Subject: Delivery robot for our campus

We run deliveries between the buildings of a research campus and need a small delivery robot on wheeled legs. Porters now carry parcels up single steps and kerbs where ordinary delivery carts get stuck. We want ten robots a year.

Each robot carries up to 30 kg, in boxes up to 300 x 200 x 150 mm, held by our 25 mm parcel straps. The parcels stay dry in a shower and locked in, even if the power fails. It drives at 5 km/h or more on level floors and up ramps of 1:12, and works four hours on a charge. In lifts and at counters there is no room to turn, so it must also move sideways.

The steps are up to 150 mm high, one at a time, with level ground before and after and at least 1.2 m of clear width. It may take its time over them. Elsewhere the paving is uneven, and we don't want a wheel hanging in the air.

To fit our doors and lifts it should be no more than 800 mm long, 650 mm wide and 800 mm high. Two people lift it into a van, so keep it under 40 kg empty. It finds its own way, and must notice obstacles and drops ahead and behind. Anyone must be able to stop it by hand, and it must then stay put on a ramp.

Our chargers give 29.4 V at 5 A through a two-pin GX16 plug. Please keep that connection.

We are a small robot workshop: we assemble and wire, and partner shops make the parts to drawing. Series tooling is out, apart from one or two simple tools, and the partners' largest printer cannot take a body as long as the robot. Two people with hand tools must be able to build and service it.

# The design

**1. Loads while one wheel is in the air**

At the brief's limits the robot weighs 40 + 30 = 70 kg, or 690 N. On level ground each wheel carries 172 N. During a step one wheel is lifted, and two diagonal wheels can then carry nearly everything, 345 N each. One side may carry about two thirds, 450 N. These cases size the legs, not driving.

**2. The wheel is lifted onto the step, not driven up it**

A 203 mm wheel has its axle 101.5 mm up, below the edge of a 150 mm step, so pushing does not raise it. A 400 mm wheel would still need a push of tan 75.5° = 3.9 times its load, and would fill the space for the parcel.

So each leg lifts its wheel. It is 278 mm from pivot to axle and swings 23° up and 24° down: 278 x (sin 69.5° - sin 22.5°) = 154 mm. Three legs lean the body over their own wheels, by 20° at most; the fourth lifts, the robot rolls on, and the leg sets its wheel down. Every loaded wheel stands on level ground, so the climb does not depend on grip. The robot goes up stern first and down bow first, turned 36° to the edge, to keep the centre of mass inside the three wheels.

**3. Sideways without steering**

Four steered wheels would need four more motors and room to swivel beside the hull. Mecanum wheels move sideways with the drive motors alone. Their weakness, poor grip on a riser, does not matter here. Each wheel has twelve rollers at 45°, with polyurethane treads on aluminium cores, between two bent 3 mm plates.

**4. Four wheels on uneven paving, three on a step**

Legs hinged straight to the frame would have to follow the ground by actuator. At 4 mm/s on a 54 mm lever, a wheel 195 mm out rises only 14 mm/s, too slow at walking pace. Instead the two legs of each side hang on a passive rocker with ±20° of swing, and a differential bar links the rockers.

- Each rocker runs on two 6004 bearings, 56 mm apart, on a fixed 20 mm shaft of 42CrMo4. Bending at the side plate is 450 N x 146 mm / 785 mm³ = 84 MPa.
- For a step, a spring-applied 10 mm bolt locks the differential. Two diagonal wheels turn each rocker with 345 N x 0.25 m = 86 N m, or 1.05 kN in each tie rod. The bolt takes 2 x 1.05 x 105/45 = 4.9 kN, 62 MPa in shear. Dowels carry this from the pivot bars into the side plates.
- Rubber stops end the rockers' swing. Where rocker and leg swing add up, the leg's horn meets a rubber buffer before the leg meets the hull.

**5. A screw actuator for each leg**

With the leg raised, the wheel is 257 mm out: 345 N x 0.257 m = 89 N m. A gear motor on the pivot would need that torque and a brake to hold it. A linear actuator with a self-locking screw holds without power. Its lever on the leg is 37 to 74 mm. The worst case is a front leg fully down with the body leaning 20°: 345 x 181/37 = 1,690 N, against a rating of 2,500 N.

**6. The wheel motor lies along the shin**

Gearhead, motor and brake are 112 mm long. In line with the axle they would stick out 112 mm inward, about 83 mm above the floor, where the edge of a 150 mm step can catch them. So they lie along the shin and drive the axle through a 2:1 bevel pair.

- Torque: 2 N m x 2 x 0.95 = 3.8 N m per wheel, or 150 N for four. A 1:12 ramp asks 57 N, plus about 20 N for rolling.
- Brakes: 0.35 x 12 x 2 = 8.4 N m per wheel, or 330 N for four.
- Two 6804 bearings, 29 mm apart, carry the 20 mm axle. The outer one takes 345 x 86.5/29 = 1,030 N.
- An outer cheek of 15 mm on the 20 mm shin lengthens the bearing housing's seat.

**7. A dry, locked parcel bay**

The dome swings astern on two hinges. Its rim stands in a well with a gutter, four drains that empty outside the frame, an 8 mm kerb, and a gasket under the cargo floor. A latch locked without power holds its front wall. Slots of 6 x 28 mm take the straps. Nine pads carry the floor on the deck, over the frame's top bars.

**8. Power, sensors and moving cables**

Seven lithium cells in series charge to 7 x 4.2 = 29.4 V, which matches the chargers. The pack holds 25.2 V x 15 Ah = 378 Wh. Two stop buttons, on the stern and on the foredeck, lie in series. Either cuts the contactor, so wheels and legs lose power and the brakes fall, while the computer stays on. The foredeck's button faces the rain, so both are sealed to IP65. It stands on a seat about 17 mm high: on the bare deck its solder tabs would end level with the frame's front bar, and leads that pass under that bar would tie the upper hull to the frame. From the seat they pass over it, and the hull lifts off with them.

Bow and stern each have sonars, a camera and two lidars that look down at the edge. Each motor has one 7 mm cable, clipped to the thigh, with a free loop to the frame for both joints' swing. The actuators' leads hang in loops too. Nylon strips cover the plate edges on which moving cables slide.

**Making, at ten a year**

- Hull, hatch, post, gear covers and hub caps: sintered PA12. The hull is longer than the printer, so it comes in four quarters.
- Dome: 2.5 mm ABS, vacuum formed over one male tool, so every wall leans inward.
- Roller treads: 480 a year justify the only mould. It parts along the roller's axis.
- Side plates, trays, decks and wheel plates: laser-cut 5052. Only the wheel plates are bent. The partner shops press in the clinch nuts and the shelf's clinch standoffs.
- Legs, cheeks, motor mounts and differential bar: milled 6061. The legs are pocketed on both faces, so one part serves left and right.
- Rocker plates and levers: laser-cut 6061, with all holes finished in one set-up.
- Hubs, housings, pins and axles: turned, with bearing seats as plain steps.
- Bought: gear motors, bevel gears, actuators, bearings, bushes, lock, latch, battery, drivers, computer, sensors and switchgear.

**Assembly and service**

1. Screw the floor tray, with drivers and posts, to the low bars. Add the right side plate, differential, cross shaft and left side plate.
2. Build wheels, then legs, then rockers on the bench. Slide each rocker onto the shaft and bolt its tie rod to the differential.
3. Fit the shelf with its electrics, the buffers, the top bars and the deck.
4. Fit the lower hull. Wire the upper hull on the bench and plug in its four trunk cables while it hangs 130 mm high.
5. Fit the cargo floor, battery, hatch and dome.

The battery slides out astern behind four screws. Under the cargo floor, windows in the deck give access to the electrics.

**Check against the brief**

- Payload 30 kg: to be tested. The sums above include it.
- Box 300 x 200 x 150 mm: met. At that height the bay is about 350 mm long, and the strap slots leave 210 mm between them.
- Step 150 mm: to be tested. A lift of 154 mm leaves only 4 mm, the tightest margin in the design. The centre of mass is estimated to stay 27 mm inside the three wheels when loaded amidships, and 21 mm when empty. A full load strapped 25 mm off centre shifts it by 30/64 x 25 = 12 mm. A small heavy box 58 mm off centre uses up the 27 mm, and the robot tips. Each lift therefore pauses with the wheel just clear and the lean not yet complete, and the leg sets the wheel down again if the inertial unit shows the body following.
- Clear width 1.2 m at the step: met, about 0.9 m when turned.
- Speed 5 km/h: met, 160 rpm gives 6.1 km/h.
- Ramp 1:12, driving and standing: met, 150 N of drive and 330 N of braking.
- Four hours: to be tested. The pack allows 94 W on average.
- Size: met, 703 x 546 x 701 mm.
- Under 40 kg: expected. The working figure is 30 kg, but the assemblies add up to about 34 kg. To be weighed.
- Uneven paving and sideways travel: met by the layout. The rockers let the two wheels of a side stand 500 x sin 20° = 171 mm apart in height, and the mecanum wheels drive sideways.
- Obstacles and drops ahead and behind: covered; to be tested.
- People beside the robot: missed. The flanks have no sensors, so sideways moves must be slow. Even then it can pin someone to a lift's wall, so each flank needs sonars that stop it. How many, and where they fit beside the moving actuators, has to be worked out. So has their wiring: the bow's junction box is full, and the stern's has three sockets left.
- Rain: to be tested. The leg arches are open to spray, so the control board must be varnished before release; the model doesn't call for that yet.
- Locked without power: met, a spring holds the latch's 8 mm bolt through the dome's front wall.
- Stop by hand: met. A button on the stern alone would be hard to reach from in front, so a second one stands on the foredeck, about 520 mm above the floor.
- Charger: met by pack and socket, a two-pin GX16 rated 7 A against the 5 A asked.
- Finding its way: to be tested. The computer has a satellite receiver and an inertial unit.
- Hand tools: met. Clinch nuts and standoffs would need a bench press, so they come pressed in. A threaded spindle with sleeves draws in bearings and bushes by hand. The tightest bush, a link bush 0.04 mm over its seat, asks about 0.15 x 68 MPa x 302 mm² = 3.1 kN, and an M8 spindle gives that at 0.2 x 8 mm x 3.1 kN = 5 N m. Dowels are driven with a hammer.
- Ten a year with two simple tools: met, one form and one mould.

The model below doesn't have the flank sonars or the control board's varnish yet, and the robot can't be released without them.

design.py (build123d, millimetres) builds the pieces and their assembly, and ends with product, the parts list, where each made piece names the folder of its shop programs. Its other words: bodies: what moves as one, the first standing still; joins: how the copies of a body hold; joints: a tree, each at 0 in the pose drawn; stops: copies that meet at the end of a range; loops: pins that close a linkage; couples: gears, screws, belts and cables; rolls: how it runs on the floor; cables: drawn only; order: each copy with the way it comes from, and how far; show: about six seconds of the product at work; along: threaded on before the wire is fixed; carries: the load of its use; yearly: how many are made in a year; spec: the ratings, loads, sizes and flows of such a product; drives: what moves each axis; tools: tool points with their payload. Part 1 of 5:

FILE: design.py
"""Step-climbing delivery robot: four driven legs with mecanum wheels on two rockers and a differential, under a boat-shaped hull.

+x is the robot's left, -y its front. Points in a side view are (y, z).
"""

import functools
import math

from build123d import *


# ---------------------------------------------------------------- axes
WHEEL_R = 101.5
WHEELBASE = 500
TRACK = 460
PIVOT_Z = 300  # height of the rocker axis and of the leg pivots
LEG_PIVOT_Y = 55  # leg pivots before and behind the rocker axis
FRONT_RAKE, REAR_RAKE = 32, 0  # the shins' angles from upright
ROCKER_SWING = 20  # degrees each way
# Each leg's actuator: its anchor from the rocker axis, degrees that it points down, its length as drawn, and its travel from there, which swings the leg 23 degrees up and 24 down
FRONT_LIFT, REAR_LIFT = ((12, 66), 7, 190, (-27, 20)), ((46, 62), 22, 186, (-24, 20))

# ---------------------------------------------------------------- mecanum wheel
ROLLERS = 12
ROLLER_ANGLE = 45
ROLLER_D, ROLLER_END_D, ROLLER_L = 27, 21.3, 66
ROLLER_CIRCLE_R = WHEEL_R - ROLLER_D / 2
CORE_D, CORE_L = 14, 68
ROLLER_AXLE_D, ROLLER_AXLE_L, ROLLER_BOLT_HOLE = 7.94, 71, 4.2  # runs in 8 mm bushes; a close-fitting M4 bolt centres it between its tabs
STAR_T, STAR_GAP, STAR_BEND_R = 3, 68, 4
STAR_ROOT, STAR_RELIEF, STAR_TIP, TAB_R, STAR_BORE = 66, 4.5, 90, 6.5, 36.1
WHEEL_TURN = {"left front": 30, "left rear": 30, "right front": 10, "right rear": 0}
STANDOFF_D, STANDOFF_PCD = 10, 110
HUB_BOLTS, HUB_PCD = 6, 48
HUB_FLANGE_D, HUB_FLANGE_T = 58, 8
HUB_BARREL_D, HUB_SEAT_L, HUB_MOUTH_D = 35.9, 40, 28
HUB_TUBE_D, HUB_TUBE_WALL = 43, 3
CAP_D, CAP_H = 68, 6
CAP_CATCH, CAP_GROOVE_D, CAP_GROOVE_W = 12, 30, 4  # depth of the catch in the hub's mouth

# ---------------------------------------------------------------- wheel drive
LEG_X, LEG_T, LEG_W = 150, 20, 56
LEG_IN, LEG_OUT = LEG_X - LEG_T / 2, LEG_X + LEG_T / 2
GUARD_T, GUARD_L, GUARD_SHOULDER, GUARD_TOP_W = 15, 146, 124, 32
GUARD_BEVEL, GUARD_BEVEL_ANGLE = 10, 30
STRIP_W, STRIP_T, STRIP_FROM = 18, 11, 56
GUARD_SCREWS, GUARD_SCREW_Y, GUARD_SEAT = (85, 118), 18.5, 9
SHOULDER_HOLE, SHOULDER_HOLE_Z = (4, 6), 6  # diameter and depth, in each sloping shoulder
COVER_R, COVER_TOP, COVER_WALL = 31, 53, 2.5
COVER_IN, COVER_KNUCKLE, COVER_NOSE_R = 99, 123, 13
COVER_SCREWS = (14, 35)
MOTOR_X = 121
GEARHEAD_D, GEARHEAD_L, MOTOR_D, MOTOR_L, BRAKE_D, BRAKE_L = 36, 36, 35, 54, 30, 22
MOTOR_PILOT, MOTOR_PCD, MOTOR_SHAFT_D, MOTOR_SHAFT_L = 22, 28, 10, 28
MOUNT_FROM, MOUNT_T, MOUNT_DOWEL_Y, MOUNT_PLAY = 40, 10, 5, 0.4  # play in the cover's mouth
MOUNT_MID = MOUNT_FROM + MOUNT_T / 2
PILOT_H, PINION_BACK = 2, 39  # the pinion's mounting distance
PINION_BEARING = (10, 22, 6)  # 6900: it takes the teeth's side load off the gearhead, and their thrust to its pilot
PINION_BEARING_AT = MOUNT_FROM + MOUNT_T - PILOT_H - PINION_BEARING[2]
PINION_SPACER = (13.6, MOTOR_SHAFT_D, PINION_BEARING_AT - PINION_BACK)  # outside, bore, length
PINION_KEY, PINION_KEY_AT = (3, 14, 1.8, 1.4), 31  # DIN 6885
MODULE, PINION_TEETH, GEAR_TEETH, FACE_WIDTH = 1.5, 18, 36, 9
HOUSING_D, HOUSING_FLANGE_D, HOUSING_FLANGE_T, HOUSING_PCD, HOUSING_BORE = 39.96, 60, 6, 48, 29
HOUSING_L = LEG_T + GUARD_T + HOUSING_FLANGE_T
AXLE_BEARING, AXLE_FLOAT = (20, 32, 7), 0.1  # 6804 with C3 clearance, tight on the axle and free in H7 seats; the axle's end float
SEAL = (24, 32, 4)
AXLE_SPAN = 29  # from bearing to bearing
AXLE_GEAR_D, GEAR_HUB_L = 15, 17
COLLAR_FROM = AXLE_SPAN + AXLE_BEARING[2]
COLLAR_TO = TRACK / 2 - STAR_GAP / 2 - STAR_T - HUB_FLANGE_T - LEG_IN
WHEEL_KEY, GEAR_KEY = (6, 25, 3.5, 2.8), (5, 12, 3, 2.3)  # DIN 6885: width, length, depth in the shaft and in the hub
WHEEL_KEY_AT, GEAR_KEY_AT = COLLAR_TO + 18, -8

# ---------------------------------------------------------------- legs, rockers, differential, all hidden by the hull
LEG_HUB_R, HORN_R = 18, 16  # the horn takes the actuator's fork, and meets the buffer
FRONT_LAY, REAR_LAY = 46, 138  # the legs' directions; each is drawn lying along its plate
POCKET_W, POCKET_DEPTH, POCKET_R = 40, 7.5, 7
FRONT_KNEE, REAR_KNEE = ((131, 30), (160, 18)), ((86, 25), (138, 22))  # inside and outside of the knee: distance up the shin, radius
FRONT_POCKET, REAR_POCKET = ((-100, -59), (-42, -18)), ((168, -59), (80, -28))  # ends, from the pivot
FRONT_LEG_CLIP, REAR_LEG_CLIP, CLIP_SPACER = (-52, 13), (60, -20), (8, 4.3, 20)  # screw of the motor cable's clip, from the pivot, and the spacer under it
LEG_BUSH, LINK_BUSH, ROLLER_BUSH = (15, 17, 9, 23), (10, 12, 9, 18), (8, 10, 7.5, 15)  # bore, outside, length, flange
FORK = LEG_T + 2.2  # between the cheeks of every pivot: leg, two bush flanges and play
LEG_PIN, LINK_PIN = (14.96, 11.97, 7.5, (8, 17.5)), (9.96, 7.97, 3.5, (5, 13))  # journal, spigot, spigot length, thread and its depth
ROCKER_T, ROCKER_BOSS_R, EYE_R = 8, 38, 11
ROCKER_IN = LEG_X - FORK / 2 - ROCKER_T
ROCKER_HUB_D, ROCKER_HUB_BORE, ROCKER_FLANGE_T, ROCKER_PCD = 51.96, 37, 10, 64
ROCKER_HUB_X, ROCKER_HUB_L, ROCKER_SPAN = 97, 72, 56
ROCKER_BEARING = (20, 42, 12)  # 6004
SEAT_TIGHT, JOURNAL_TIGHT = 0.02, 0.01  # seats of bearings and dowels N7, journals k5
BUSH_TIGHT = 0.04  # a wrapped bush is so much over its H7 seat
SLEEVE_BORE = 20.1
LEVER_T, LEVER_L, LEVER_W = 8, 82, 22
LEVER_X = ROCKER_IN - ROCKER_FLANGE_T - LEVER_T
STOP_RADIUS, STOP_D, STOP_POST_D, STOP_L = 56, 16, 10, 12
STOP_ANGLE = ROCKER_SWING + math.degrees(math.asin((LEVER_W + STOP_D) / 2 / STOP_RADIUS))
BALL_W, WASHER_T = 12, 1.6  # M8 rod end, ISO 12240-4, and its washer
TIE_X, TIE_Z = LEVER_X - WASHER_T - BALL_W / 2, PIVOT_Z + LEVER_L
DIFF_Y, DIFF_END_R, DIFF_HUB_R = -150, 11, 17
DIFF_Z = TIE_Z - BALL_W / 2 - WASHER_T - LEG_T / 2
DIFF_SWEEP = 37.5  # half the bar's window: its ends stop the rockers at 21 degrees, before the rubbers overload their posts
LOCK_X, LOCK_D, LOCK_PLAY, LOCK_STROKE = 45, 10, 0.3, 10  # the bolt that locks the differential for a step
LOCK_CASE, LOCK_FLANGE, LOCK_PITCH = (23, 38), (42, 20, 3), 32
PIVOT_DOWEL = (6, 16, 12)  # they take the lock's load from the pivot bars to the side plates: diameter, length, depth in the bar
ACTUATOR_SHUT, ACTUATOR_OFFSET, ACTUATOR_TUBE = 161, 32, (14, 130)  # pin to pin, rod to motor, the tube's radius and end
ACTUATOR_GEARBOX, ACTUATOR_LEAD, GRIP_L = (17, 14, 44), 36, 6  # radius, start and end; the lead leaves its back so far above the pin
BUFFERS = [(-129.5, 422.5), (194.5, 394.5)]  # where rocker and leg add up, the horn meets a buffer before the leg meets the hull
BUFFER_TUBE, BUFFER_D = (20, 16, 2 * LEG_OUT + 4), 28  # outside, bore, length; the rubber's outside

# ---------------------------------------------------------------- frame, hidden by the hull
FRAME_X, SIDE_T = 80, 4  # inner face of the side plates
FRAME_LOW, FRAME_TOP = 250, 440
BAR_W, BAR_H, BAR_SCREW_PITCH, BAR_HOLES = 20, 15, 10, (30, 55)
LOW_BARS, TOP_BARS = (-155, -28, 60, 228), (-185, -95, 34, 216)
SIDE_OUTLINE = [(-170, FRAME_LOW, 6), (244, FRAME_LOW, 6), (244, FRAME_TOP, 6), (-203, FRAME_TOP, 6), (-203, 298, 20)]
LEAD_WINDOW, LOOP_WINDOW = (-42, 358, 120, 420), (34, 278, 120, 328)  # for the actuators' leads, and for the rear motor's cable
SIDE_WINDOWS = [(-160, 275, -84, 310), (-70, 278, -28, 328), (-104, 340, -54, 414), (-192, 396, -150, 418), LEAD_WINDOW, LOOP_WINDOW, (134, 278, 228, 365), (134, 378, 174, 418)]
TRAY_T, TRAY_W, TRAY_Z = 2, 152, FRAME_LOW + BAR_H
FLOOR_Y, SHELF_Y, SHELF_EAR = (-167, 240), (-52, 222), (52, -76)  # two ears reach forward beside the drivers' plugs
SHELF_Z = TRAY_Z + TRAY_T + STAR_GAP
BATTERY, BATTERY_Y, BATTERY_PLAY = (96, 180, 65), 114, 0.5  # it slides out astern
BATTERY_Z = TRAY_Z + TRAY_T + BATTERY[2] / 2
PULL_TAB, PULL_TAB_Z = (36, 76, 3), 61  # the pack's pull tab reaches the hatch
HOLD_DOWNS = [(side * 30, 34) for side in (-1, 1)]  # two pads under the shelf keep the pack's nose from bouncing
PAD, PAD_SQUEEZE = (44, 50, 5), 1.5  # between the battery and its hatch
PAD_Y = BATTERY_Y + BATTERY[1] / 2 + PAD[2] - PAD_SQUEEZE
FENCE_X = (BATTERY[0] + STANDOFF_D) / 2 + BATTERY_PLAY
POSTS = [(side * x, y) for side in (-1, 1) for x, y in ((25, -44), (FENCE_X, 40), (FENCE_X, 168))] + [(0, BATTERY_Y - (BATTERY[1] + STANDOFF_D) / 2)]  # they carry the shelf and guide the battery
DRIVER, DRIVER_RIBS, DRIVERS_AT, DRIVER_HOLES = (68, 90, 16), (44, 12), [(38, -102), (-38, -102)], (52, 60)
LEG_DRIVER, LEG_DRIVER_AT, LEG_DRIVER_HOLES = (90, 48, 22), (0, TOP_BARS[2]), (98, 36)
COMPUTER, COMPUTER_AT, COMPUTER_HOLES = (96, 90, 38), (0, 174), (106, 70)
BOARD, BOARD_AT, BOARD_HOLES, BOARD_LIFT = (100, 64, 1.6), (0, 92), (92, 56), 6
CONTACTOR, CONTACTOR_AT = (36, 44, 30), (0, -26)
FUSE, FUSE_AT = (22, 44, 20), (-58, -26)
BUS, BUS_AT = (36, 48, 18), (52, -26)
SMALL_PITCH = 28  # screws under the contactor, the fuse block and the bus block
BOARD_Z = SHELF_Z + TRAY_T + BOARD_LIFT
PLUGS = {"supply": (-34, -26), "drivers": (-21, -26), "coil": (-8, -26), "bow": (13, -26), "bus": (35, -26), "lock": (44, -11), "left encoder": (44, 17), "right encoder": (-44, 17),
         "stern": (-26.5, 26), "computer": (24, 26)}  # on the control board
FORE, AFT, ABOVE, BELOW = (0, -1, 0), (0, 1, 0), (0, 0, 1), (0, 0, -1)
CLIP_T, CLIP_W, CLIP_REACH = 1.2, 10, 8  # nylon P-clips: band, width, and from the cable's side to the screw
MOTOR_CABLE, ACTUATOR_CABLE = 7, 5
FRONT_CLIP_REACH, FRONT_CLIP_TURN = 28, 25  # a front motor's cable hangs under the shelf's ear: distance from its socket, degrees outward from astern
REAR_CLIP = (68, 22)  # where a rear motor's cable lies on the floor
LEAD_CLIP = (40, 16)  # where the actuators' leads hang, before and behind the middle top bar
EDGE_STRIP = (60, 4, 1.2)  # grommet strip: length, depth of its slot, wall
EDGE_STRIPS = [(TOP_BARS[2], LEAD_WINDOW[3], BELOW), ((LOOP_WINDOW[0] + LOOP_WINDOW[2]) / 2, LOOP_WINDOW[1], ABOVE)]  # on the side plates' edges over which the moving cables slide
SOCKET_D, SOCKET_H = 9, 4
JUNCTION, JUNCTION_PITCH = (140, 13, 16), 11.5  # all that the bow or the stern carries plugs into one such box
SOCKETS = {  # on the bought units: place and way
    "Battery": {"plus": ((-34, 90, 16), AFT), "minus": ((34, 90, 16), AFT), "charge": ((34, 90, 50), AFT)},
    "Wheel driver": {"front": ((0, 14, 16), ABOVE), "rear": ((0, 45, 8), AFT), "supply": ((0, 34, 16), ABOVE), "link in": ((-17, 34, 16), ABOVE), "link out": ((17, 34, 16), ABOVE)},
    "Leg driver": {**{f"{side} {end}": ((x, way * LEAD_CLIP[1], 22), ABOVE) for side, x in (("left", 18), ("right", -18)) for end, way in (("front", -1), ("rear", 1))},
                   "supply": ((36, 0, 22), ABOVE), "link in": ((-34, 14, 22), ABOVE), "link out": ((-34, -14, 22), ABOVE)},
    "Computer": {name: ((x, -36, 38), ABOVE) for name, x in (("antenna", -15), ("bow", -3), ("board", 24), ("stern", 40))},
    "Contactor": {"in": ((-9, -2, 30), ABOVE), "out": ((9, -2, 30), ABOVE), "coil": ((0, 14, 30), ABOVE)},
    "Fuse block": {"in": ((-6, 22, 12), AFT), "drives": ((0, -2, 20), ABOVE), "logic": ((0, 12, 20), ABOVE)},
    "Bus block": {"minus": ((12, 24, 12), AFT), **{name: ((x, y, 18), ABOVE) for name, x, y in (("plus", -9, -2), ("right", -9, -16), ("legs", -9, 12), ("left", 9, -2), ("board", 9, 12))}},
    "Junction box": {way: (((way - 6.5) * JUNCTION_PITCH, 0, JUNCTION[2]), ABOVE) for way in range(1, 13)},
}
FLOOR_WINDOW, SHELF_WINDOWS = (-34, 76, 34, 212), [(-36, 68, 36, 116), (-42, 136, 42, 208)]
DECK_T, CARGO_T = 3, 2
DECK_Z = FRAME_TOP + DECK_T
SERVICE_W, DECK_WINDOWS = 136, [(88, -70, 129, 14), (88, 54, 129, 200)]  # the deck's windows over the electrics, and over each rocker
STRAPS, STRAP_SLOT, STRAP_BAR = [(side * 116, y) for side in (-1, 1) for y in (-50, 130)], (6, 28), 10  # slots for 25 mm parcel straps; they lie outside the frame, and drain a spill
CARGO_PADS, FOOT = [(x, y) for x in (-70, 0, 70) for y in TOP_BARS[1:]], (10, 3)  # the cargo floor stands on the frame's top bars

# ---------------------------------------------------------------- hull and dome
WALL = 3
SEAM_Z, SEAM_RISE, SEAM_GAP = 365, 1.8, 0.6  # height amidships, degrees that it rises astern
# Rings of the hull's control net from the skirt up, left half from bow to stern: blend, share of the wall inward and downward, points.
HULL_RINGS = [
    (0, 1, 2, [(50, -190, 225), (125, -180, 225), (155, -165, 225), (168, -140, 225), (177, -100, 225), (180, -14, 225), (180, 8, 225), (180, 100, 225), (180, 213, 225), (180, 275, 225), (120, 275, 225)]),
    (26, 1, 0, [(50, -234, 300), (130, -226, 300), (166, -203, 300), (179, -165, 300), (186, -115, 300), (188, -14, 300), (188, 8, 300), (188, 100, 300), (188, 213, 300), (187, 282, 300), (120, 282, 300)]),
    (2, 1, 0.4, [(50, -250, 360), (135, -240, 360), (178, -214, 361), (190, -170, 363), (190, -115, 364), (190, -14, 367), (190, 8, 368), (190, 100, 371), (190, 213, 374), (190, 283, 377), (120, 283, 377)]),
    (2, 1.1, 0, [(50, -251, 369), (135, -241, 369), (179, -215, 370), (190, -170, 371), (190, -115, 372), (187, -14, 375), (186, 8, 376), (182, 100, 382), (178, 213, 393), (177, 272, 402), (115, 272, 402)]),
    (12, 1, 0, [(50, -253, 388), (136, -243, 388), (180, -216, 389), (190, -170, 392), (190, -115, 396), (190, -14, 406), (190, 8, 409), (190, 100, 420), (190, 213, 434), (190, 283, 442), (120, 283, 442)]),
    (5, 1, 0.4, [(50, -254, 408), (137, -245, 408), (181, -218, 410), (190, -170, 423), (190, -115, 432), (190, -14, 445), (190, 8, 448), (190, 100, 466), (190, 213, 486), (190, 283, 494), (120, 283, 494)]),
    (5, 0.8, 0.9, [(45, -229, 469), (116, -221, 469), (158, -205, 473), (173, -172, 482), (180, -130, 504), (184, -14, 456), (186, 8, 452), (186, 100, 470), (186, 213, 490), (186, 279, 498), (118, 279, 498)]),
    (3, 0.3, 1.1, [(45, -150, 474), (95, -150, 474), (128, -148, 476), (150, -138, 482), (168, -118, 499), (170, -14, 461), (171, 8, 463), (172, 100, 481), (173, 213, 497), (175, 270, 505), (112, 270, 505)]),
    (0, 0, 1.1, [(40, -110, 474), (80, -110, 474), (100, -105, 476), (115, -95, 480), (135, -80, 492), (150, -14, 461), (150, 8, 463), (150, 100, 481), (150, 200, 497), (150, 240, 505), (100, 240, 505)]),
    (0, 0, 1.1, [(30, -80, 455), (60, -80, 455), (80, -75, 455), (95, -65, 455), (110, -50, 455), (120, -14, 455), (120, 8, 455), (120, 100, 455), (120, 180, 455), (120, 210, 455), (80, 210, 455)]),
]
HEM = [(-300, 320, 0), (-182, 320, 6), (-132, 258, 40), (-108, 240, 20), (-20, 238, 0), (126, 243, 300), (205, 255, 80), (236, 271, 40), (259, 308, 80), (274, 360, 4), (320, 360, 0)]  # lower edge of the skirts: y, z, radius
KEEL_X, KEEL_LOW, KEEL_TOP, BUMPER_CROWN = 92, 238, 322, 10
STERN_Y = 294
KEEL = [(-225, 404), (-249, 400), (-257, 396), (-257, 384), (-255, 352), (-243, 315), (-220, 268), (-192, 243), (-150, KEEL_LOW), (-60, KEEL_LOW), (190, KEEL_LOW),
        (285, KEEL_LOW), (STERN_Y, 290), (STERN_Y, 340), (STERN_Y, 372), (STERN_Y, 415), (STERN_Y, 432), (280, 434), (250, 430), (0, 404)]  # bumper, keel and stern panel
WELL_X, WELL_FRONT, WELL_REAR, WELL_CREASE, WELL_CORNER_Y = 167, -143.5, 260, 106, -99  # 1 mm round the dome, and room for its swing in front
GUTTER, KERB_H, FLOOR_EDGE, SCREW_LINE, WELL_LEDGE = 10, 8, 14, 26, 32  # inward from the well's wall: a gutter and its kerb keep the rain off the cargo floor
DRAINS, DRAIN = (-85, 238), (7.5, 16)  # they empty the gutter over the rockers, outside the frame
GASKET, GASKET_FROM, GROOVE_DEPTH = (5, 1.5), 15.2, 1  # foam, under the cargo floor's edge
BOW_NOTCH, STERN_NOTCH = (-70, 278, 20, 340), (38, 278, 110, 340)  # the motors' cables pass the keel's walls
EYE_AT, EYE_TURN = (135, -224, 438), 33
EYE = [(-66, -21, 2), (-20, -22, 60), (24, -20, 60), (55, -13, 14), (64, -4, 7), (43, 27, 8), (0, 23, 0), (-47, 23, 3)]  # across, up, radius
EYE_FLANGE, EYE_FLANGE_DROP = 3, 1.5  # the flange is set low, so that it ends at full thickness under the foredeck's curve
LAMP, LAMP_HOLES, LAMP_DEPTH = (56, 18, 1.6), 46, 24
SONAR_D, SONAR_PITCH, SONAR_Z = 10, 24, 386
SONARS = [(0, -266, 0), (130, -240, 15), (-130, -240, -15)]  # x, y, degrees turned outward
RANGER_X, RANGER_Y, RANGER_Z, RANGER_SLOT = 57, -232, 452, (16, 7)
RANGER_DIP, STERN_RANGER, STERN_RANGER_DIP = 15, (76, 292.5, 388), 30  # degrees that they look down, at the step or the drop
STERN_SONAR_X, STERN_LENS_Z = 37, 387
BOW_JUNCTION, STERN_JUNCTION_Z = (-252, 369), 496
POD_Y, POD_R, POD_SEAT, POD_RIM, POD_SCREW_X = -243, 47, 468, 14, 33
POD_SEAM = (8, 1, 0.8)  # round the post's foot: height, width, depth
POD_WALL = 2.5
POD_BOWL = [(10, 420), (38, 447), (45, POD_SEAT)]  # radius, height
POST_FOOT, POST_HEAD, POST_H = (23, -46, 16), (20, -49, -17), 88  # half width, front and back from the pod's axis
LENS_D, LENS_L, LENS_Z = 13, 10, 530
HATCH, HATCH_WAY, HATCH_FRAME = (-78, 262, 78, 346), (-58, 267.5, 58, 340), (-83, 258, 83, 350)  # the battery's hatch in the stern: x and z of two corners
RAIL_X, RAIL_W = 38, 4  # two rails lead the battery from the sill to its tray
HATCH_SEAT, HATCH_GAP, HATCH_SCREWS = 286, 0.5, [(side * 68, z) for side in (-1, 1) for z in (282, 328)]
INSERT = (5, 4, 8)  # heat-set, M4: outside, thread, length
SKIRT_SCREW, SKIRT_LEAN = (180, 10), 3  # each skirt is screwed to the upper hull beside its flange; the screw leans, so that a key passes inside the hem
SKIRT_LUG, SKIRT_LUG_T, SKIRT_BOSS_H = (-5.5, -9, 15, 9), 4, 12  # two corners of lug and boss, outward and along from the screw
SKIRT_SLOT = 6  # it lets the skirt be set flush
SENSOR_PLAY = 0.2
PANEL_T = 2  # the stern panel under the switches' nuts
PANEL_Z, STOP_BUTTON_X, MAIN_SWITCH_X, CHARGE_X = 410, 0, -52, 52
BOW_STOP, BOW_STOP_R, BOW_STOP_H = (50, -165, 490.5), 18, 19.5  # the second stop button, on a hollow seat on the foredeck, so high that its leads pass over the frame's front bar: the seat's top, radius, and height from inside the deck
DOME_Z = DECK_Z + WALL
DOME_WALL, DOME_EDGE_R = 2.5, 6
PAINT_ROOM = 0.1  # under the dome's rim
DOME_X, DOME_DRAFT, DOME_CREASE_X = 166, 3, 105
DOME_REAR, DOME_REAR_LEAN = 259, 6.7
DOME_CROWN = ((-139, DOME_Z), (-136.5, 520), (-64, 672), 702, 45)  # foot, start of the bow, brow, height astern, brow radius
DOME_FLANK = ((-92, DOME_Z), (-89.5, 512), (-39, 627), 654, 12)
HINGE_X, HINGE_Y, HINGE_Z, KNUCKLE_R, DOME_OPEN = 100, 266, 512, 6, 90  # the dome swings astern, and lies open past its balance at 66 degrees
LEAF_W, LEAF_T, LEAF_TOP, LEAF_SCREWS, LUG_W, HINGE_PLAY, HINGE_BORE = 24, 12, 665, (524, 655), 9, 0.4, 5.3  # long leaves keep the stop's moment out of the thin wall
DOME_NOTCH = (159, 44, 6)  # half width, height and corner radius: the rear wall ends over the gutter, so that it does not swing into the parcel
HANDLE, HANDLE_Z = (96, 32, 12), 655  # pitch, height, thickness
LATCH, LATCH_BOLT, LATCH_Z, LATCH_PITCH, LATCH_STROKE, LATCH_REACH = (26, 30, 16), 8, 459, 38, 10, 14  # under the foredeck; its bolt goes through the dome's front wall
LATCH_GAP, LATCH_EAR = 3, 2  # the latch stands off the well's wall, so that the closing dome's rim lands on the bolt's bevel
LATCH_Y = WELL_FRONT - WALL - LATCH_GAP
LATCH_RIB = (20, 1.5, 3)  # on the kerb, it keeps the dome's wall from being pushed off the bolt: width, thickness, lead-in
LATCH_HOLE = 9.5  # in the dome
MAGNET, MAGNET_AT = (6, 3), (12, 462)  # it tells the latch that the dome is shut

CLEARANCE = {3: 3.4, 4: 4.5, 5: 5.5, 6: 6.6, 8: 9}  # ISO 273, medium
PITCH = {3: 0.5, 4: 0.7, 5: 0.8, 6: 1, 8: 1.25}
TAP_DRILL = {3: 2.5, 4: 3.3, 5: 4.2, 6: 5, 8: 6.8}
LEAD_IN = 0.5
EDGE_BREAK = 0.3  # on milled edges that a hand meets
UP = (Align.CENTER, Align.CENTER, Align.MIN)
DOWN = (Align.CENTER, Align.CENTER, Align.MAX)


# ================================================================ modelling helpers
def sin(degrees):
    return math.sin(math.radians(degrees))


def cos(degrees):
    return math.cos(math.radians(degrees))


def tan(degrees):
    return math.tan(math.radians(degrees))


def ring_of(count, diameter, first=0):
    """Points evenly spaced on a circle."""
    return [(diameter / 2 * cos(first + 360 * k / count), diameter / 2 * sin(first + 360 * k / count)) for k in range(count)]


def grid_of(pitch, at=(0, 0)):
    """The four corners of a hole pattern."""
    return [(at[0] + i * pitch[0] / 2, at[1] + j * pitch[1] / 2) for i in (-1, 1) for j in (-1, 1)]


def outline(corners):
    """A flat face through corners (x, y) or (x, y, radius)."""
    with BuildSketch() as sketch:
        with BuildLine():
            Polyline(*[corner[:2] for corner in corners], close=True)
        make_face()
        for x, y, *radius in corners:
            if radius and radius[0]:
                fillet(sketch.vertices().sort_by_distance((x, y, 0))[0], radius[0])
    return sketch.sketch


def belt(circles):
    """A flat face whose edge runs anticlockwise round circles (x, y, radius), on their tangents; a negative radius is an inside corner."""
    runs = []
    for (x0, y0, r0), (x1, y1, r1) in zip(circles, circles[1:] + circles[:1]):
        way = Vector(x1 - x0, y1 - y0)
        out = way.normalized().rotate(Axis.Z, -math.degrees(math.acos((r0 - r1) / way.length)))
        runs.append((Vector(x0, y0) + out * r0, Vector(x1, y1) + out * r1))
    with BuildSketch() as sketch:
        with BuildLine():
            for (start, end), (onward, _) in zip(runs, runs[1:] + runs[:1]):
                Line(start, end)
                if (onward - end).length > 1e-6:
                    TangentArc(end, onward, tangent=end - start)
        make_face()
    return sketch.sketch


def window(y0, z0, y1, z1, radius=8):
    return outline([(y0, z0, radius), (y1, z0, radius), (y1, z1, radius), (y0, z1, radius)])


def prism(sketch, plane, start, end):
    """A sketch on a plane, extruded along the plane's normal from start to end."""
    return Solid.extrude((plane.offset(start) * sketch).face(), plane.z_dir * (end - start))


def turned(profile):
    """A profile of (radius, z) revolved about Z."""
    with BuildPart() as part:
        with BuildSketch(Plane.XZ):
            Polygon(*profile, align=None)
        revolve(axis=Axis.Z)
    return part.part


def tapped(size, depth):
    """The room of a blind tapped hole, from z = 0 down: thread, three pitches of core hole, drill point."""
    core, floor = TAP_DRILL[size] / 2, -depth - 3 * PITCH[size]
    return turned([(0, 0), (size / 2, 0), (size / 2, -depth), (core, -depth), (core, floor), (0, floor - core * tan(20))])


def mouth(diameter):
    """The room of a seat's lead-in chamfer, from z = 0 down."""
    return turned([(0, 0), (diameter / 2 + LEAD_IN, 0), (diameter / 2, -LEAD_IN), (0, -LEAD_IN)])


def facing(origin, way):
    """A place whose +Z points the given way."""
    return Plane(origin, z_dir=way).location


def inset(points, distance):
    """A closed, anticlockwise polygon moved inward."""
    moved = []
    for before, point, after in zip(points[-1:] + points, points, points[1:] + points[:1]):
        a, b = (Vector(p[1] - q[1], q[0] - p[0]).normalized() for p, q in ((before, point), (point, after)))
        shift = (a + b) * (distance / (1 + a.dot(b)))
        moved.append((point[0] + shift.X, point[1] + shift.Y))
    return moved


def skin(net, blends):
    """A smooth solid over a control net of closed rings. The creases between its bands are blended; the first and last ring are flat."""
    net = [[Vector(point) for point in ring] for ring in net]
    bands, last, count = [], net[0], len(net[0])
    for below, ring, above, blend in zip(net, net[1:], net[2:], blends[1:]):
        start, end = ([p + (q - p) * min(blend / (q - p).length, 0.42) for p, q in zip(ring, other)] for other in (below, above))
        bands += [[last, start], [start, ring, end]] if blend else [[last, ring]]
        last = end
    bands.append([last, net[-1]])

    def span(ring, k):
        return [(ring[k - 1] + ring[k]) / 2, ring[k], (ring[k] + ring[(k + 1) % count]) / 2]

    patches = [Face.make_bezier_surface([span(ring, k) for ring in band]) for band in bands for k in range(count)]
    caps = [Face(Wire([Edge.make_bezier(*span(ring, k)) for k in range(count)])) for ring in (net[0], net[-1])]
    return Solid(Shell(patches + caps))


# ================================================================ hull, eyes, sensor post, dome
SEAM = Plane((0, 0, SEAM_Z), x_dir=(1, 0, 0), z_dir=(0, -sin(SEAM_RISE), cos(SEAM_RISE)))


@functools.cache
def hull_body(depth):
    """The hull's outer body, or the one that lies depth under its skin."""
    net = []
    for _, inward, downward, half in HULL_RINGS:
        ring = half + [(-x, y, z) for x, y, z in reversed(half)]
        net.append([(x, y, point[2] - downward * depth) for (x, y), point in zip(inset(ring, inward * depth), ring)])
    return skin(net, [ring[0] for ring in HULL_RINGS])


def keel_body(depth):
    """Bumper, keel and stern panel: a side profile with rounded edges, crowned across the bow."""
    def ring(x, shrink, crown):
        return [(x, y - (crown if y < -160 else 0), z) for y, z in inset(KEEL, depth + shrink)]

    side = KEEL_X - depth
    half = [(side, 4 - depth / 2, 0), (side - 4 + depth / 2, 0, 0), (side / 2 - 8, 0, BUMPER_CROWN)]
    rings = [ring(-x, *rest) for x, *rest in half] + [ring(x, *rest) for x, *rest in reversed(half)]
    return skin(rings, [0, 3, 30, 30, 3, 0])


def well_corners(grown):
    half = [(WELL_CREASE, WELL_FRONT), (WELL_X, WELL_CORNER_Y), (WELL_X, WELL_REAR)]
    return inset(half + [(-x, y) for x, y in reversed(half)], -grown)


def well_outline(grown=0):
    """The plan of the recess in which the dome stands."""
    return outline([(x, y, max(7 + grown, 4)) for x, y in well_corners(grown)])


def well_ring(start, width):
    return well_outline(-start) - well_outline(-start - width)


def well_screws():
    """At the corners of the ledge, and about 100 apart between them."""
    corners = [Vector(corner) for corner in well_corners(-SCREW_LINE)]
    sides = [(start, end - start, round((end - start).length / 100) or 1) for start, end in zip(corners, corners[1:] + corners[:1])]
    return [tuple(start + run * k / count)[:2] for start, run, count in sides for k in range(count)]


WELL_SCREWS = well_screws()


def eye_plane():
    return Plane(EYE_AT, x_dir=(cos(EYE_TURN), sin(EYE_TURN), 0), z_dir=(sin(EYE_TURN), -cos(EYE_TURN), 0))


def eye_prism(grown):
    corners = [(x, y, corner[2] and corner[2] + max(grown, 0)) for (x, y), corner in zip(inset(EYE, -grown), EYE)]
    return prism(outline(corners), eye_plane(), -42, 40)


def sonar_place(x, y, turn):
    return Plane((x, y, SONAR_Z), x_dir=(cos(turn), sin(turn), 0), z_dir=(sin(turn), -cos(turn), 0)).location


BOW_SONARS, STERN_SONARS = [sonar_place(*sonar) for sonar in SONARS], [sonar_place(side * STERN_SONAR_X, STERN_Y, 180) for side in (1, -1)]
BOW_RANGERS = [Pos(side * RANGER_X, RANGER_Y, RANGER_Z) * Rot(90 + RANGER_DIP, 0, 0) for side in (1, -1)]
STERN_RANGERS = [Pos(side * STERN_RANGER[0], *STERN_RANGER[1:]) * Rot(-90 - STERN_RANGER_DIP, 0, 0) for side in (1, -1)]
STERN_CAMERA = Pos(0, STERN_Y - 1, STERN_LENS_Z) * Rot(-90, 0, 0)
LATCH_SCREWS = [(side * LATCH_PITCH / 2, LATCH_Y - LATCH[1] / 2) for side in (-1, 1)]


def skirt_seats(front):
    """Where the skirts' lugs meet the upper hull's bosses; x runs outward, z down the screw."""
    x, y = SKIRT_SCREW
    return [SEAM.location * Pos(side * x, -y if front else y, SEAM_GAP) * Rot(0, 0, turn) * Rot(180, -SKIRT_LEAN, 0) for side, turn in ((1, 0), (-1, 180))]


def skirt_lugs(front, start, end):
    return [hull_body(WALL / 2) & prism(window(*SKIRT_LUG, 3), Plane(seat), start, end) for seat in skirt_seats(front)]


def sensor_holes(sonars, rangers):
    bore, slot = Cylinder(SONAR_D / 2 + SENSOR_PLAY, 20, mode=Mode.PRIVATE), Box(RANGER_SLOT[0] + 2 * SENSOR_PLAY, RANGER_SLOT[1] + 2 * SENSOR_PLAY, 20, mode=Mode.PRIVATE)
    return [place * Pos(side * SONAR_PITCH / 2, 0, 0) * bore for place in sonars for side in (-1, 1)] + [place * slot for place in rangers]


@functools.cache
def hull_shell():
    """The whole hull as one thin shell, open under the legs."""
    below_hem = prism(outline(HEM + [(320, 200), (-300, 200)]), Plane.YZ, -200, 200)
    under_bow = Pos(0, 0, 200) * Box(300, 700, HEM[0][1] - 200, align=UP, mode=Mode.PRIVATE)
    bowl = Pos(0, POD_Y, 0) * turned([(0, POD_BOWL[0][1]), *POD_BOWL, (0, POD_SEAT)])
    keep = [Pos(0, 0, 200) * Box(2 * KEEL_X, 700, KEEL_TOP - 200, align=UP, mode=Mode.PRIVATE),  # the keel's side walls
            prism(well_outline(WALL), Plane.XY, DECK_Z, 520),  # the well's wall and ledge
            Pos(0, POD_Y, POD_SEAT - 9) * Cylinder(POD_R + WALL, 30, align=UP, mode=Mode.PRIVATE),  # the post's seat
            *[Pos(side * 190, 0, 200) * Box(24, 2 * WALL, 300, align=UP, mode=Mode.PRIVATE) for side in (-1, 1)]]  # flanges where the halves meet
    outer = hull_body(0).cut(below_hem).cut(under_bow).fuse(keel_body(0), bowl)
    return outer.cut(keel_body(WALL)).cut(hull_body(WALL).cut(*keep))


def hull_quarter(upper, front):
    """The hull is printed in four quarters, since it is longer than the printer."""
    level = prism(Rectangle(500, 800, mode=Mode.PRIVATE), SEAM, *((SEAM_GAP, 300) if upper else (-300, 0)))
    end = Pos(0, -200 if front else 200, 400) * Box(500, 400, 700, mode=Mode.PRIVATE)
    return hull_shell() & (level & end)


def upper_hull(front):
    quarter, way = hull_quarter(True, front), -1 if front else 1
    recess, hatch = prism(well_outline(), Plane.XY, DOME_Z, 530), prism(well_outline(-WELL_LEDGE), Plane.XY, DECK_Z - 1, 530)
    tongue = outline([(183.5, -6), (185.2, -6), (186.6, -1), (186.6, SEAM_GAP + 0.2), (188, SEAM_GAP + 0.2), (188, 2), (183.5, 5)])
    tongues = [prism(tongue, Plane(SEAM.from_local_coords((0, way * 80, 0)), x_dir=(side, 0, 0), z_dir=SEAM.y_dir * -side), -20, 20) for side in (-1, 1)]
    kerb = prism(well_ring(GUTTER, WALL), Plane.XY, DOME_Z, DOME_Z + KERB_H) & Pos(0, way * 200, DOME_Z) * Box(400, 400, 40, mode=Mode.PRIVATE)
    groove = prism(well_ring(GASKET_FROM - 0.2, GASKET[0] + 0.4), Plane.XY, DOME_Z - GROOVE_DEPTH, DOME_Z)
    bosses = skirt_lugs(front, -SKIRT_BOSS_H, 0)
    with BuildPart() as hull:
        add(quarter)
        add([recess, hatch, groove], mode=Mode.SUBTRACT)
        add(kerb)
        with Locations(*[(side * (WELL_X - GUTTER / 2), y, DECK_Z) for side in (-1, 1) for y in DRAINS if y * way > 0]):
            Box(*DRAIN, WALL, align=UP, mode=Mode.SUBTRACT)
        add(tongues)  # they reach into the lower hull
        add(bosses)
        with Locations(*skirt_seats(front)):
            Cylinder(INSERT[0] / 2, INSERT[2] + 2, align=DOWN, mode=Mode.SUBTRACT)
        with Locations(*[(x, y, DECK_Z) for x, y in WELL_SCREWS if y * way > 0]):
            Cylinder(CLEARANCE[4] / 2, WALL, align=UP, mode=Mode.SUBTRACT)
    return hull.part


def make_upper_bow():
    shell, eye = upper_hull(True), eye_prism(0)
    hollow = turned([(0, 424), (8, 424), (34, 449), (37, POD_SEAT - 9), (26, POD_SEAT - 9), (26, POD_SEAT), (POD_R + 0.4, POD_SEAT), (POD_R + 0.4, 490), (0, 490)])
    pad = keel_body(WALL / 2) & Pos(0, *BOW_JUNCTION) * Box(JUNCTION[0] + 2, 20, JUNCTION[1] + 2, align=(Align.CENTER, Align.MAX, Align.CENTER), mode=Mode.PRIVATE)
    sensors = sensor_holes(BOW_SONARS, BOW_RANGERS)
    (width, thickness, lead_in), kerb, top = LATCH_RIB, WELL_FRONT + GUTTER, DOME_Z + KERB_H
    rib = prism(outline([(kerb - thickness, DOME_Z), (kerb, DOME_Z), (kerb, top), (kerb - thickness, top - lead_in)]), Plane.YZ, -width / 2, width / 2)
    with BuildPart() as hull:
        add(shell)
        add([pad, rib])
        with Locations(BOW_STOP):
            Cylinder(BOW_STOP_R, BOW_STOP_H, align=DOWN)
            Cylinder(8.1, 2 * WALL, mode=Mode.SUBTRACT)
        with Locations((BOW_STOP[0], BOW_STOP[1], BOW_STOP[2] - PANEL_T)):  # room for the stop button's nut and contacts
            Cylinder(BOW_STOP_R - WALL, BOW_STOP_H + WALL, align=DOWN, mode=Mode.SUBTRACT)
        with Locations(*[(x, y, LATCH_Z + LATCH_EAR / 2) for x, y in LATCH_SCREWS]):
            Cylinder(4.5, 12, align=UP)
            Cylinder(1.15, 9, align=UP, mode=Mode.SUBTRACT)
        with Locations((0, WELL_FRONT - WALL / 2, LATCH_Z)):
            Box(LATCH_BOLT + 1, 2 * WALL, LATCH_BOLT + 1, mode=Mode.SUBTRACT)
        add([eye, eye.mirror(Plane.YZ), Pos(0, POD_Y, 0) * hollow], mode=Mode.SUBTRACT)
        add(sensors, mode=Mode.SUBTRACT)
        with Locations(*[(side * POD_SCREW_X, POD_Y, POD_SEAT) for side in (-1, 1)]):
            Cylinder(1.15, 12, align=DOWN, mode=Mode.SUBTRACT)
    return hull.part


def make_upper_stern():
    shell, sensors, gap = upper_hull(False), sensor_holes(STERN_SONARS, STERN_RANGERS), LEAF_W / 2 + HINGE_PLAY
    rest, edge = HINGE_Z - KNUCKLE_R, HINGE_Y + 15
    lug = belt([(WELL_REAR, rest - 4, 0), (edge, rest - 14, 0), (edge, rest, 0), (HINGE_Y, HINGE_Z, KNUCKLE_R)])
    stop = outline([(edge - 8, rest - 6), (edge, rest - 14), (edge, rest), (edge - 8, rest)])
    hinges = [prism(shape, Plane.YZ, side * HINGE_X + start, side * HINGE_X + end) for side in (-1, 1) for shape, start, end in ((lug, -gap - LUG_W, -gap), (stop, -gap, gap), (lug, gap, gap + LUG_W))]
    with BuildPart() as hull:
        add(shell)
        add(hinges)  # each pair of lugs has a stop between them, on which the open dome's leaf rests
        with Locations(*[(side * HINGE_X, HINGE_Y, HINGE_Z) for side in (-1, 1)]):
            Cylinder(HINGE_BORE / 2, 2 * (gap + LUG_W), rotation=(0, 90, 0), mode=Mode.SUBTRACT)
        add(sensors, mode=Mode.SUBTRACT)
        with Locations(STERN_CAMERA):
            Cylinder(LENS_D / 2 + SENSOR_PLAY, LENS_L, mode=Mode.SUBTRACT)
        with BuildSketch(Plane.XZ.offset(-STERN_Y)):  # stop button, main switch and charging socket
            with Locations((STOP_BUTTON_X, PANEL_Z), (CHARGE_X, PANEL_Z), (MAIN_SWITCH_X, PANEL_Z)):
                Circle(8.1)
        extrude(amount=2 * WALL, both=True, mode=Mode.SUBTRACT)
        with BuildSketch(Plane.XZ.offset(PANEL_T - STERN_Y)):
            with Locations((STOP_BUTTON_X, PANEL_Z), (CHARGE_X, PANEL_Z), (MAIN_SWITCH_X, PANEL_Z)):
                Circle(13)
        extrude(amount=WALL, mode=Mode.SUBTRACT)
    return hull.part


def lower_hull(front):
    quarter, notch = hull_quarter(False, front), prism(window(*(BOW_NOTCH if front else STERN_NOTCH), 12), Plane.YZ, -KEEL_X - 1, KEEL_X + 1)
    feet = [(side * BAR_HOLES[0], y) for side in (-1, 1) for y in LOW_BARS if (y < 0) == front]
    lugs = skirt_lugs(front, 0, SKIRT_LUG_T)
    with BuildPart() as hull:
        add(quarter)
        add(lugs)
        with BuildSketch(*skirt_seats(front)):
            SlotOverall(SKIRT_SLOT, CLEARANCE[4])
        extrude(amount=SKIRT_LUG_T, mode=Mode.SUBTRACT)
        with Locations(*[(x, y, KEEL_LOW + 2.5) for x, y in feet]):  # sunk feet under the frame's cross bars
            Cylinder(9, FRAME_LOW - KEEL_LOW - 2.5, align=UP)
        with Locations(*[facing((x, y, KEEL_LOW - 1), (0, 0, -1)) for x, y in feet]):
            CounterBoreHole(CLEARANCE[5] / 2, 6, FRAME_LOW - KEEL_LOW - 3, 20)
        with Locations((0, 0, PIVOT_Z)):  # notch for the cross shaft
            Cylinder(15, 2 * KEEL_X + 2, rotation=(0, 90, 0), mode=Mode.SUBTRACT)
        add(notch, mode=Mode.SUBTRACT)
    return hull.part


def make_lower_bow():
    return lower_hull(True)


def through_stern(corners, start, grown=0):
    """The room behind a window of the stern, from y = start outward."""
    x0, z0, x1, z1 = corners
    return prism(window(x0 - grown, z0 - grown, x1 + grown, z1 + grown, 4 + grown), Plane.XZ, -STERN_Y - 5, -start)


def make_lower_stern():
    shell, frame = lower_hull(False), keel_body(WALL / 2) & through_stern(HATCH_FRAME, HATCH_SEAT - INSERT[2] - 1)
    recess, way = through_stern(HATCH, HATCH_SEAT), through_stern(HATCH_WAY, HATCH_SEAT - 20)
    nose, sill = FLOOR_Y[1] + 1, HATCH_WAY[1]
    rail = outline([(nose, KEEL_LOW), (HATCH_SEAT, KEEL_LOW), (HATCH_SEAT, sill), (nose + 10, sill), (nose, sill - 2.5)])
    rails = [keel_body(WALL / 2) & prism(rail, Plane.YZ, side * RAIL_X - RAIL_W / 2, side * RAIL_X + RAIL_W / 2) for side in (-1, 1)]
    with BuildPart() as hull:
        add(shell)
        add([frame, *rails])
        add([recess, way], mode=Mode.SUBTRACT)
        with Locations(*[facing((x, HATCH_SEAT, z), AFT) for x, z in HATCH_SCREWS]):
            Cylinder(INSERT[0] / 2, INSERT[2] + 2, align=DOWN, mode=Mode.SUBTRACT)
    return hull.part


def make_battery_hatch():
    """Flush with the stern. Its plunger, open underneath, presses the battery against the front post."""
    lid, hollow = keel_body(0) & through_stern(HATCH, HATCH_SEAT, -HATCH_GAP), keel_body(WALL) & through_stern(HATCH_WAY, HATCH_SEAT - 1, -2)
    with BuildPart() as hatch:
        add(lid)
        add(hollow, mode=Mode.SUBTRACT)
        with Locations((0, PAD_Y, BATTERY_Z)):
            Box(PAD[0], STERN_Y - WALL - PAD_Y + 0.5, PAD[1], align=(Align.CENTER, Align.MIN, Align.CENTER))
        with Locations((0, PAD_Y + WALL, BATTERY_Z - WALL)):
            Box(PAD[0] - 2 * WALL, HATCH_SEAT - PAD_Y - WALL, PAD[1], align=(Align.CENTER, Align.MIN, Align.CENTER), mode=Mode.SUBTRACT)
        with Locations(*[facing((x, STERN_Y, z), AFT) for x, z in HATCH_SCREWS]):
            CounterBoreHole(CLEARANCE[4] / 2, 4.5, STERN_Y - HATCH_SEAT - WALL, 12)
    return hatch.part


@functools.cache
def make_left_eye():
    """A blue window, flush with the hull, with a flange that is bonded on from inside and two posts for its lamp board."""
    blank = (hull_body(0) & (Pos(0, 0, -EYE_FLANGE_DROP) * eye_prism(EYE_FLANGE))).cut(hull_body(WALL + 2))
    rebate = eye_prism(2 * EYE_FLANGE).cut(hull_body(WALL + 0.15)).cut(eye_prism(-0.3))
    posts = [hull_body(2) & (eye_plane() * Pos(side * LAMP_HOLES / 2, 0, -LAMP_DEPTH) * Cylinder(3.2, 40, align=UP, mode=Mode.PRIVATE)) for side in (-1, 1)]
    with BuildPart() as eye:
        add(blank)
        add(rebate, mode=Mode.SUBTRACT)
        add(posts)
        with Locations(*[eye_plane().location * Pos(side * LAMP_HOLES / 2, 0, -LAMP_DEPTH) for side in (-1, 1)]):
            Cylinder(1.2, 9, align=UP, mode=Mode.SUBTRACT)
    return eye.part


def make_right_eye():
    left = make_left_eye()
    with BuildPart() as eye:
        add(left)
        mirror(about=Plane.YZ, mode=Mode.REPLACE)
    return eye.part


def post_body(depth):
    def ring(size, z, shrink=0):
        half, front, back = size[0] - depth - shrink, size[1] + depth + shrink, size[2] - depth - shrink
        side = [(half / 2, front - 1), (half - 1, front + 2), (half, front + 9), (half, back - 8), (half, back), (half / 2, back)]
        return [(x, y, z) for x, y in side + [(-x, y) for x, y in reversed(side)]]

    top = POST_H - depth
    return skin([ring(POST_FOOT, POD_RIM - 1 - 2 * depth), ring(POST_HEAD, top - 5), ring(POST_HEAD, top, 4)], [0, 5, 0])


def make_sensor_post():
    """A round foot with the camera tower on its front half; z = 0 is its seat on the hull."""
    rim = tube(2 * POD_R + 2, 2 * (POD_R - POD_WALL), POD_RIM + 1)  # the tower's hollow leaves the foot's rim whole
    tower, room, seam = post_body(0), post_body(2).cut(rim), tube(2 * POD_R + 2, 2 * (POD_R - POD_SEAM[2]), POD_SEAM[1])
    with BuildPart() as post:
        Cylinder(POD_R, POD_RIM, align=UP)
        fillet(post.edges().group_by(Axis.Z)[-1], 2)
        Cylinder(POD_R - POD_WALL, POD_RIM - POD_WALL, align=UP, mode=Mode.SUBTRACT)
        with Locations((0, 0, POD_SEAM[0])):
            add(seam, mode=Mode.SUBTRACT)
        add(tower)
        add(room, mode=Mode.SUBTRACT)
        with Locations((POD_SCREW_X, 0), (-POD_SCREW_X, 0)):
            Cylinder(5, POD_RIM - 1, align=UP)
        with Locations((POD_SCREW_X, 0, POD_RIM), (-POD_SCREW_X, 0, POD_RIM)):
            CounterBoreHole(1.6, 3, POD_RIM - 4)
        with Locations(facing((0, POST_HEAD[1] + 1 + LENS_L, LENS_Z - POD_SEAT), (0, -1, 0))):
            Cylinder(LENS_D / 2 + 3, LENS_L, align=UP)  # the camera's seat
            Cylinder(LENS_D / 2 + SENSOR_PLAY, 2 * LENS_L, align=UP, mode=Mode.SUBTRACT)
    return post.part


def dome_section(profile, across, skirt, depth, shrink):
    """One of the dome's side profiles, shrink inside the drawn one; across gives x for a height. It runs on below the rim by skirt."""
    (foot_y, foot_z), (knee_y, knee_z), (brow_y, brow_z), top, radius = profile
    foot = (foot_y + shrink - (knee_y - foot_y) * skirt / (knee_z - foot_z), foot_z - skirt)
    knee, brow = (knee_y + shrink, knee_z), (brow_y + 0.45 * shrink, brow_z - 0.96 * shrink)
    corner, heel = ((DOME_REAR - depth - (z - DOME_Z) * tan(DOME_REAR_LEAN), z) for z in (top - 1.1 * shrink, foot[1]))
    foot, knee, brow, corner, heel = (Vector(across(z), y, z) for y, z in (foot, knee, brow, corner, heel))
    edges = [Edge.make_line(foot, knee), Edge.make_tangent_arc(knee, knee - foot, brow), Edge.make_line(brow, corner), Edge.make_line(corner, heel), Edge.make_line(heel, foot)]
    face = Face(Wire(edges))
    return face.fillet_2d(radius - shrink, [face.vertices().sort_by_distance(brow)[0]]).outer_wire()

def dome_body(depth, skirt):
    """The dome's outer body, or the one that lies depth under its skin: crown, two bevels and two flanks."""
    flanks = [dome_section(DOME_FLANK, lambda z: side * (DOME_X - depth - (z - DOME_Z) * tan(DOME_DRAFT)), skirt, depth, 0.44 * depth) for side in (-1, 1)]
    crowns = [dome_section(DOME_CROWN, lambda z: side * (DOME_CREASE_X - 0.37 * depth), skirt, depth, depth) for side in (-1, 1)]
    body = Solid.make_loft([flanks[0], *crowns, flanks[1]], ruled=True).clean()

    def sharp(edge):
        a, b = (face.normal_at(edge @ 0.5) for face in body.faces() if any(edge.is_same(other) for other in face.edges()))
        return a.get_angle(b) > 12 and (edge @ 0.5).Z > DOME_Z - skirt + 1

    return body.fillet(DOME_EDGE_R - depth, [edge for edge in body.edges() if sharp(edge)])


def on_rear_wall(x, z):
    """A place on the outside of the dome's rear wall, with z outward."""
    return Plane((x, DOME_REAR - (z - DOME_Z) * tan(DOME_REAR_LEAN), z), x_dir=(1, 0, 0), z_dir=(0, cos(DOME_REAR_LEAN), sin(DOME_REAR_LEAN))).location


LEAF_SEATS = [on_rear_wall(side * HINGE_X, z) for side in (-1, 1) for z in LEAF_SCREWS]
HANDLE_SEATS = [on_rear_wall(side * HANDLE[0] / 2, HANDLE_Z) for side in (-1, 1)]


def make_dome():
    body, room = dome_body(0, 10), dome_body(DOME_WALL, 20)
    with BuildPart() as dome:
        add(body)
        add(room, mode=Mode.SUBTRACT)
        split(bisect_by=Plane.XY.offset(DOME_Z))
        with BuildSketch(on_rear_wall(0, DOME_Z)):
            RectangleRounded(2 * DOME_NOTCH[0], 2 * DOME_NOTCH[1], DOME_NOTCH[2])
        extrude(amount=20, both=True, mode=Mode.SUBTRACT)
        with BuildSketch(Plane.XZ.offset(-WELL_FRONT)):
            with Locations((0, LATCH_Z)):
                Circle(LATCH_HOLE / 2)
        extrude(amount=-LATCH_REACH, mode=Mode.SUBTRACT)
        with Locations(*LEAF_SEATS, *HANDLE_SEATS):
            Cylinder(CLEARANCE[4] / 2, 4 * DOME_WALL, mode=Mode.SUBTRACT)
    return dome.part


def make_hinge_leaf():
    """It is screwed to the dome from inside; its heel comes down on the hull when the dome is open."""
    foot, head = (tuple(on_rear_wall(0, z).position)[1:] for z in (HINGE_Z - KNUCKLE_R, LEAF_TOP))
    side = belt([(*foot, 0), (HINGE_Y, HINGE_Z, KNUCKLE_R), (HINGE_Y + KNUCKLE_R, HINGE_Z + 14, 0), (head[0] + LEAF_T, head[1], 0), (*head, 0)])
    blank = prism(side, Plane.YZ, -LEAF_W / 2, LEAF_W / 2)
    with BuildPart() as leaf:
        add(blank)
        with Locations((0, HINGE_Y, HINGE_Z)):
            Cylinder(HINGE_BORE / 2, LEAF_W, rotation=(0, 90, 0), mode=Mode.SUBTRACT)
        with Locations(*[on_rear_wall(0, z) for z in LEAF_SCREWS]):
            Cylinder(INSERT[0] / 2, INSERT[2] + 2, align=UP, mode=Mode.SUBTRACT)
    return leaf.part


# ================================================================ mecanum wheel
TAB_CORNER = ROLLER_AXLE_L / 2 / sin(ROLLER_ANGLE) - STAR_GAP / 2  # where a tab's inner face would meet the plate's
TAB_START = TAB_CORNER - STAR_BEND_R * tan(ROLLER_ANGLE / 2)
TAB_REACH = (ROLLER_AXLE_L / 2 * sin(ROLLER_ANGLE) - TAB_CORNER) / cos(ROLLER_ANGLE) - STAR_BEND_R * tan(ROLLER_ANGLE / 2)  # from the bend's end to the roller's axis
STAR_HOLES = [(STAR_BORE, [(0, 0)]), (CLEARANCE[4], ring_of(HUB_BOLTS, HUB_PCD)), (CLEARANCE[5], ring_of(HUB_BOLTS, STANDOFF_PCD))]


def star_outline():
    """The flat part of a side plate: twelve teeth, each with a bend along one edge."""
    tooth = [Vector(STAR_TIP, TAB_START), Vector(STAR_ROOT - STAR_RELIEF, TAB_START)]
    return outline([tuple(point.rotate(Axis.Z, 360 * k / ROLLERS))[:2] for k in range(ROLLERS) for point in tooth])


def tab_outline():
    return belt([(STAR_ROOT, 0, 0), (STAR_TIP, 0, 0), (ROLLER_CIRCLE_R, TAB_REACH, TAB_R)])


@functools.cache
def make_right_hand_plate():
    """Its inner face lies on z = 0; the tabs are bent inward, square to the rollers."""
    bend_axis = Axis((0, TAB_START, -STAR_BEND_R), (-1, 0, 0))
    star, ear = star_outline(), tab_outline()
    with BuildPart() as tab:
        with BuildSketch(Plane((0, TAB_START, 0))):
            add(ear)
            with Locations((ROLLER_CIRCLE_R, TAB_REACH)):
                Circle(ROLLER_BOLT_HOLE / 2, mode=Mode.SUBTRACT)
        extrude(amount=STAR_T)
    with BuildPart() as bend:
        with BuildSketch(Plane.XZ.offset(-TAB_START)):
            with Locations((STAR_ROOT, 0)):
                Rectangle(STAR_TIP - STAR_ROOT, STAR_T, align=Align.MIN)
        revolve(axis=bend_axis, revolution_arc=ROLLER_ANGLE)
    with BuildPart() as plate:
        with BuildSketch():
            add(star)
            for diameter, centres in STAR_HOLES:
                with Locations(*centres):
                    Circle(diameter / 2, mode=Mode.SUBTRACT)
        extrude(amount=STAR_T)
        with PolarLocations(0, ROLLERS):
            add([bend.part, tab.part.rotate(bend_axis, ROLLER_ANGLE)])
    return plate.part


def make_left_hand_plate():
    right = make_right_hand_plate()
    with BuildPart() as plate:
        add(right)
        mirror(about=Plane.XZ, mode=Mode.REPLACE)
    return plate.part


def make_roller_tread():
    """Polyurethane, 85 Shore A, moulded over the core; its arc follows the wheel's circle."""
    with BuildPart() as tread:
        with BuildSketch(Plane.XZ) as section:
            with BuildLine():
                ThreePointArc((ROLLER_END_D / 2, -ROLLER_L / 2), (ROLLER_D / 2, 0), (ROLLER_END_D / 2, ROLLER_L / 2))
                Polyline((ROLLER_END_D / 2, ROLLER_L / 2), (CORE_D / 2, ROLLER_L / 2), (CORE_D / 2, -ROLLER_L / 2), (ROLLER_END_D / 2, -ROLLER_L / 2))
            make_face()
            fillet(section.vertices().group_by(Axis.X)[-1], 1)
        revolve(axis=Axis.Z)
    return tread.part


def make_roller_core():
    lead_in = mouth(ROLLER_BUSH[1])
    with BuildPart() as core:
        Cylinder(CORE_D / 2, CORE_L)
        Hole(ROLLER_BUSH[1] / 2)
        with Locations(*[facing((0, 0, end * CORE_L / 2), (0, 0, end)) for end in (-1, 1)]):
            add(lead_in, mode=Mode.SUBTRACT)
    return core.part


def tapped_rod(profile, size, depth):
    """A turned piece that is the same at both ends, each with a tapped hole; profile runs from the middle to one end."""
    blank, hole = turned([(0, -profile[-1][1]), *[(r, -z) for r, z in reversed(profile)], *profile, (0, profile[-1][1])]), tapped(size, depth)
    with BuildPart() as rod:
        add(blank)
        for end in (-1, 1):
            add(facing((0, 0, end * profile[-1][1]), (0, 0, end)) * hole, mode=Mode.SUBTRACT)
    return rod.part


def plain_rod(diameter, length):
    return [(diameter / 2, length / 2 - LEAD_IN), (diameter / 2 - LEAD_IN, length / 2)]


STANDOFF_TAP, STOP_POST_TAP, SHAFT_TAP, BAR_TAP = (5, 12), (6, 15), (8, 17), (5, 14)  # thread, depth


def make_roller_axle():
    """A hard-anodised sleeve, which a bolt and lock nut clamp between the tabs."""
    with BuildPart() as axle:
        Cylinder(ROLLER_AXLE_D / 2, ROLLER_AXLE_L)
        chamfer(axle.edges().filter_by(GeomType.CIRCLE), LEAD_IN)
        Hole(ROLLER_BOLT_HOLE / 2)
    return axle.part


def make_standoff():
    return tapped_rod(plain_rod(STANDOFF_D, STAR_GAP), *STANDOFF_TAP)


HUB_L = HUB_FLANGE_T + STAR_GAP + 2 * STAR_T
HUB_OUTSIDE = [(HUB_FLANGE_D / 2 - 1, 0), (HUB_FLANGE_D / 2, 1), (HUB_FLANGE_D / 2, HUB_FLANGE_T), (HUB_BARREL_D / 2, HUB_FLANGE_T), (HUB_BARREL_D / 2, HUB_L - LEAD_IN), (HUB_BARREL_D / 2 - LEAD_IN, HUB_L)]
HUB_INSIDE = [(HUB_MOUTH_D / 2 + 1, HUB_L), (HUB_MOUTH_D / 2, HUB_L - 1), (HUB_MOUTH_D / 2, HUB_SEAT_L), (AXLE_BEARING[0] / 2, HUB_SEAT_L), (AXLE_BEARING[0] / 2, LEAD_IN), (AXLE_BEARING[0] / 2 + LEAD_IN, 0)]
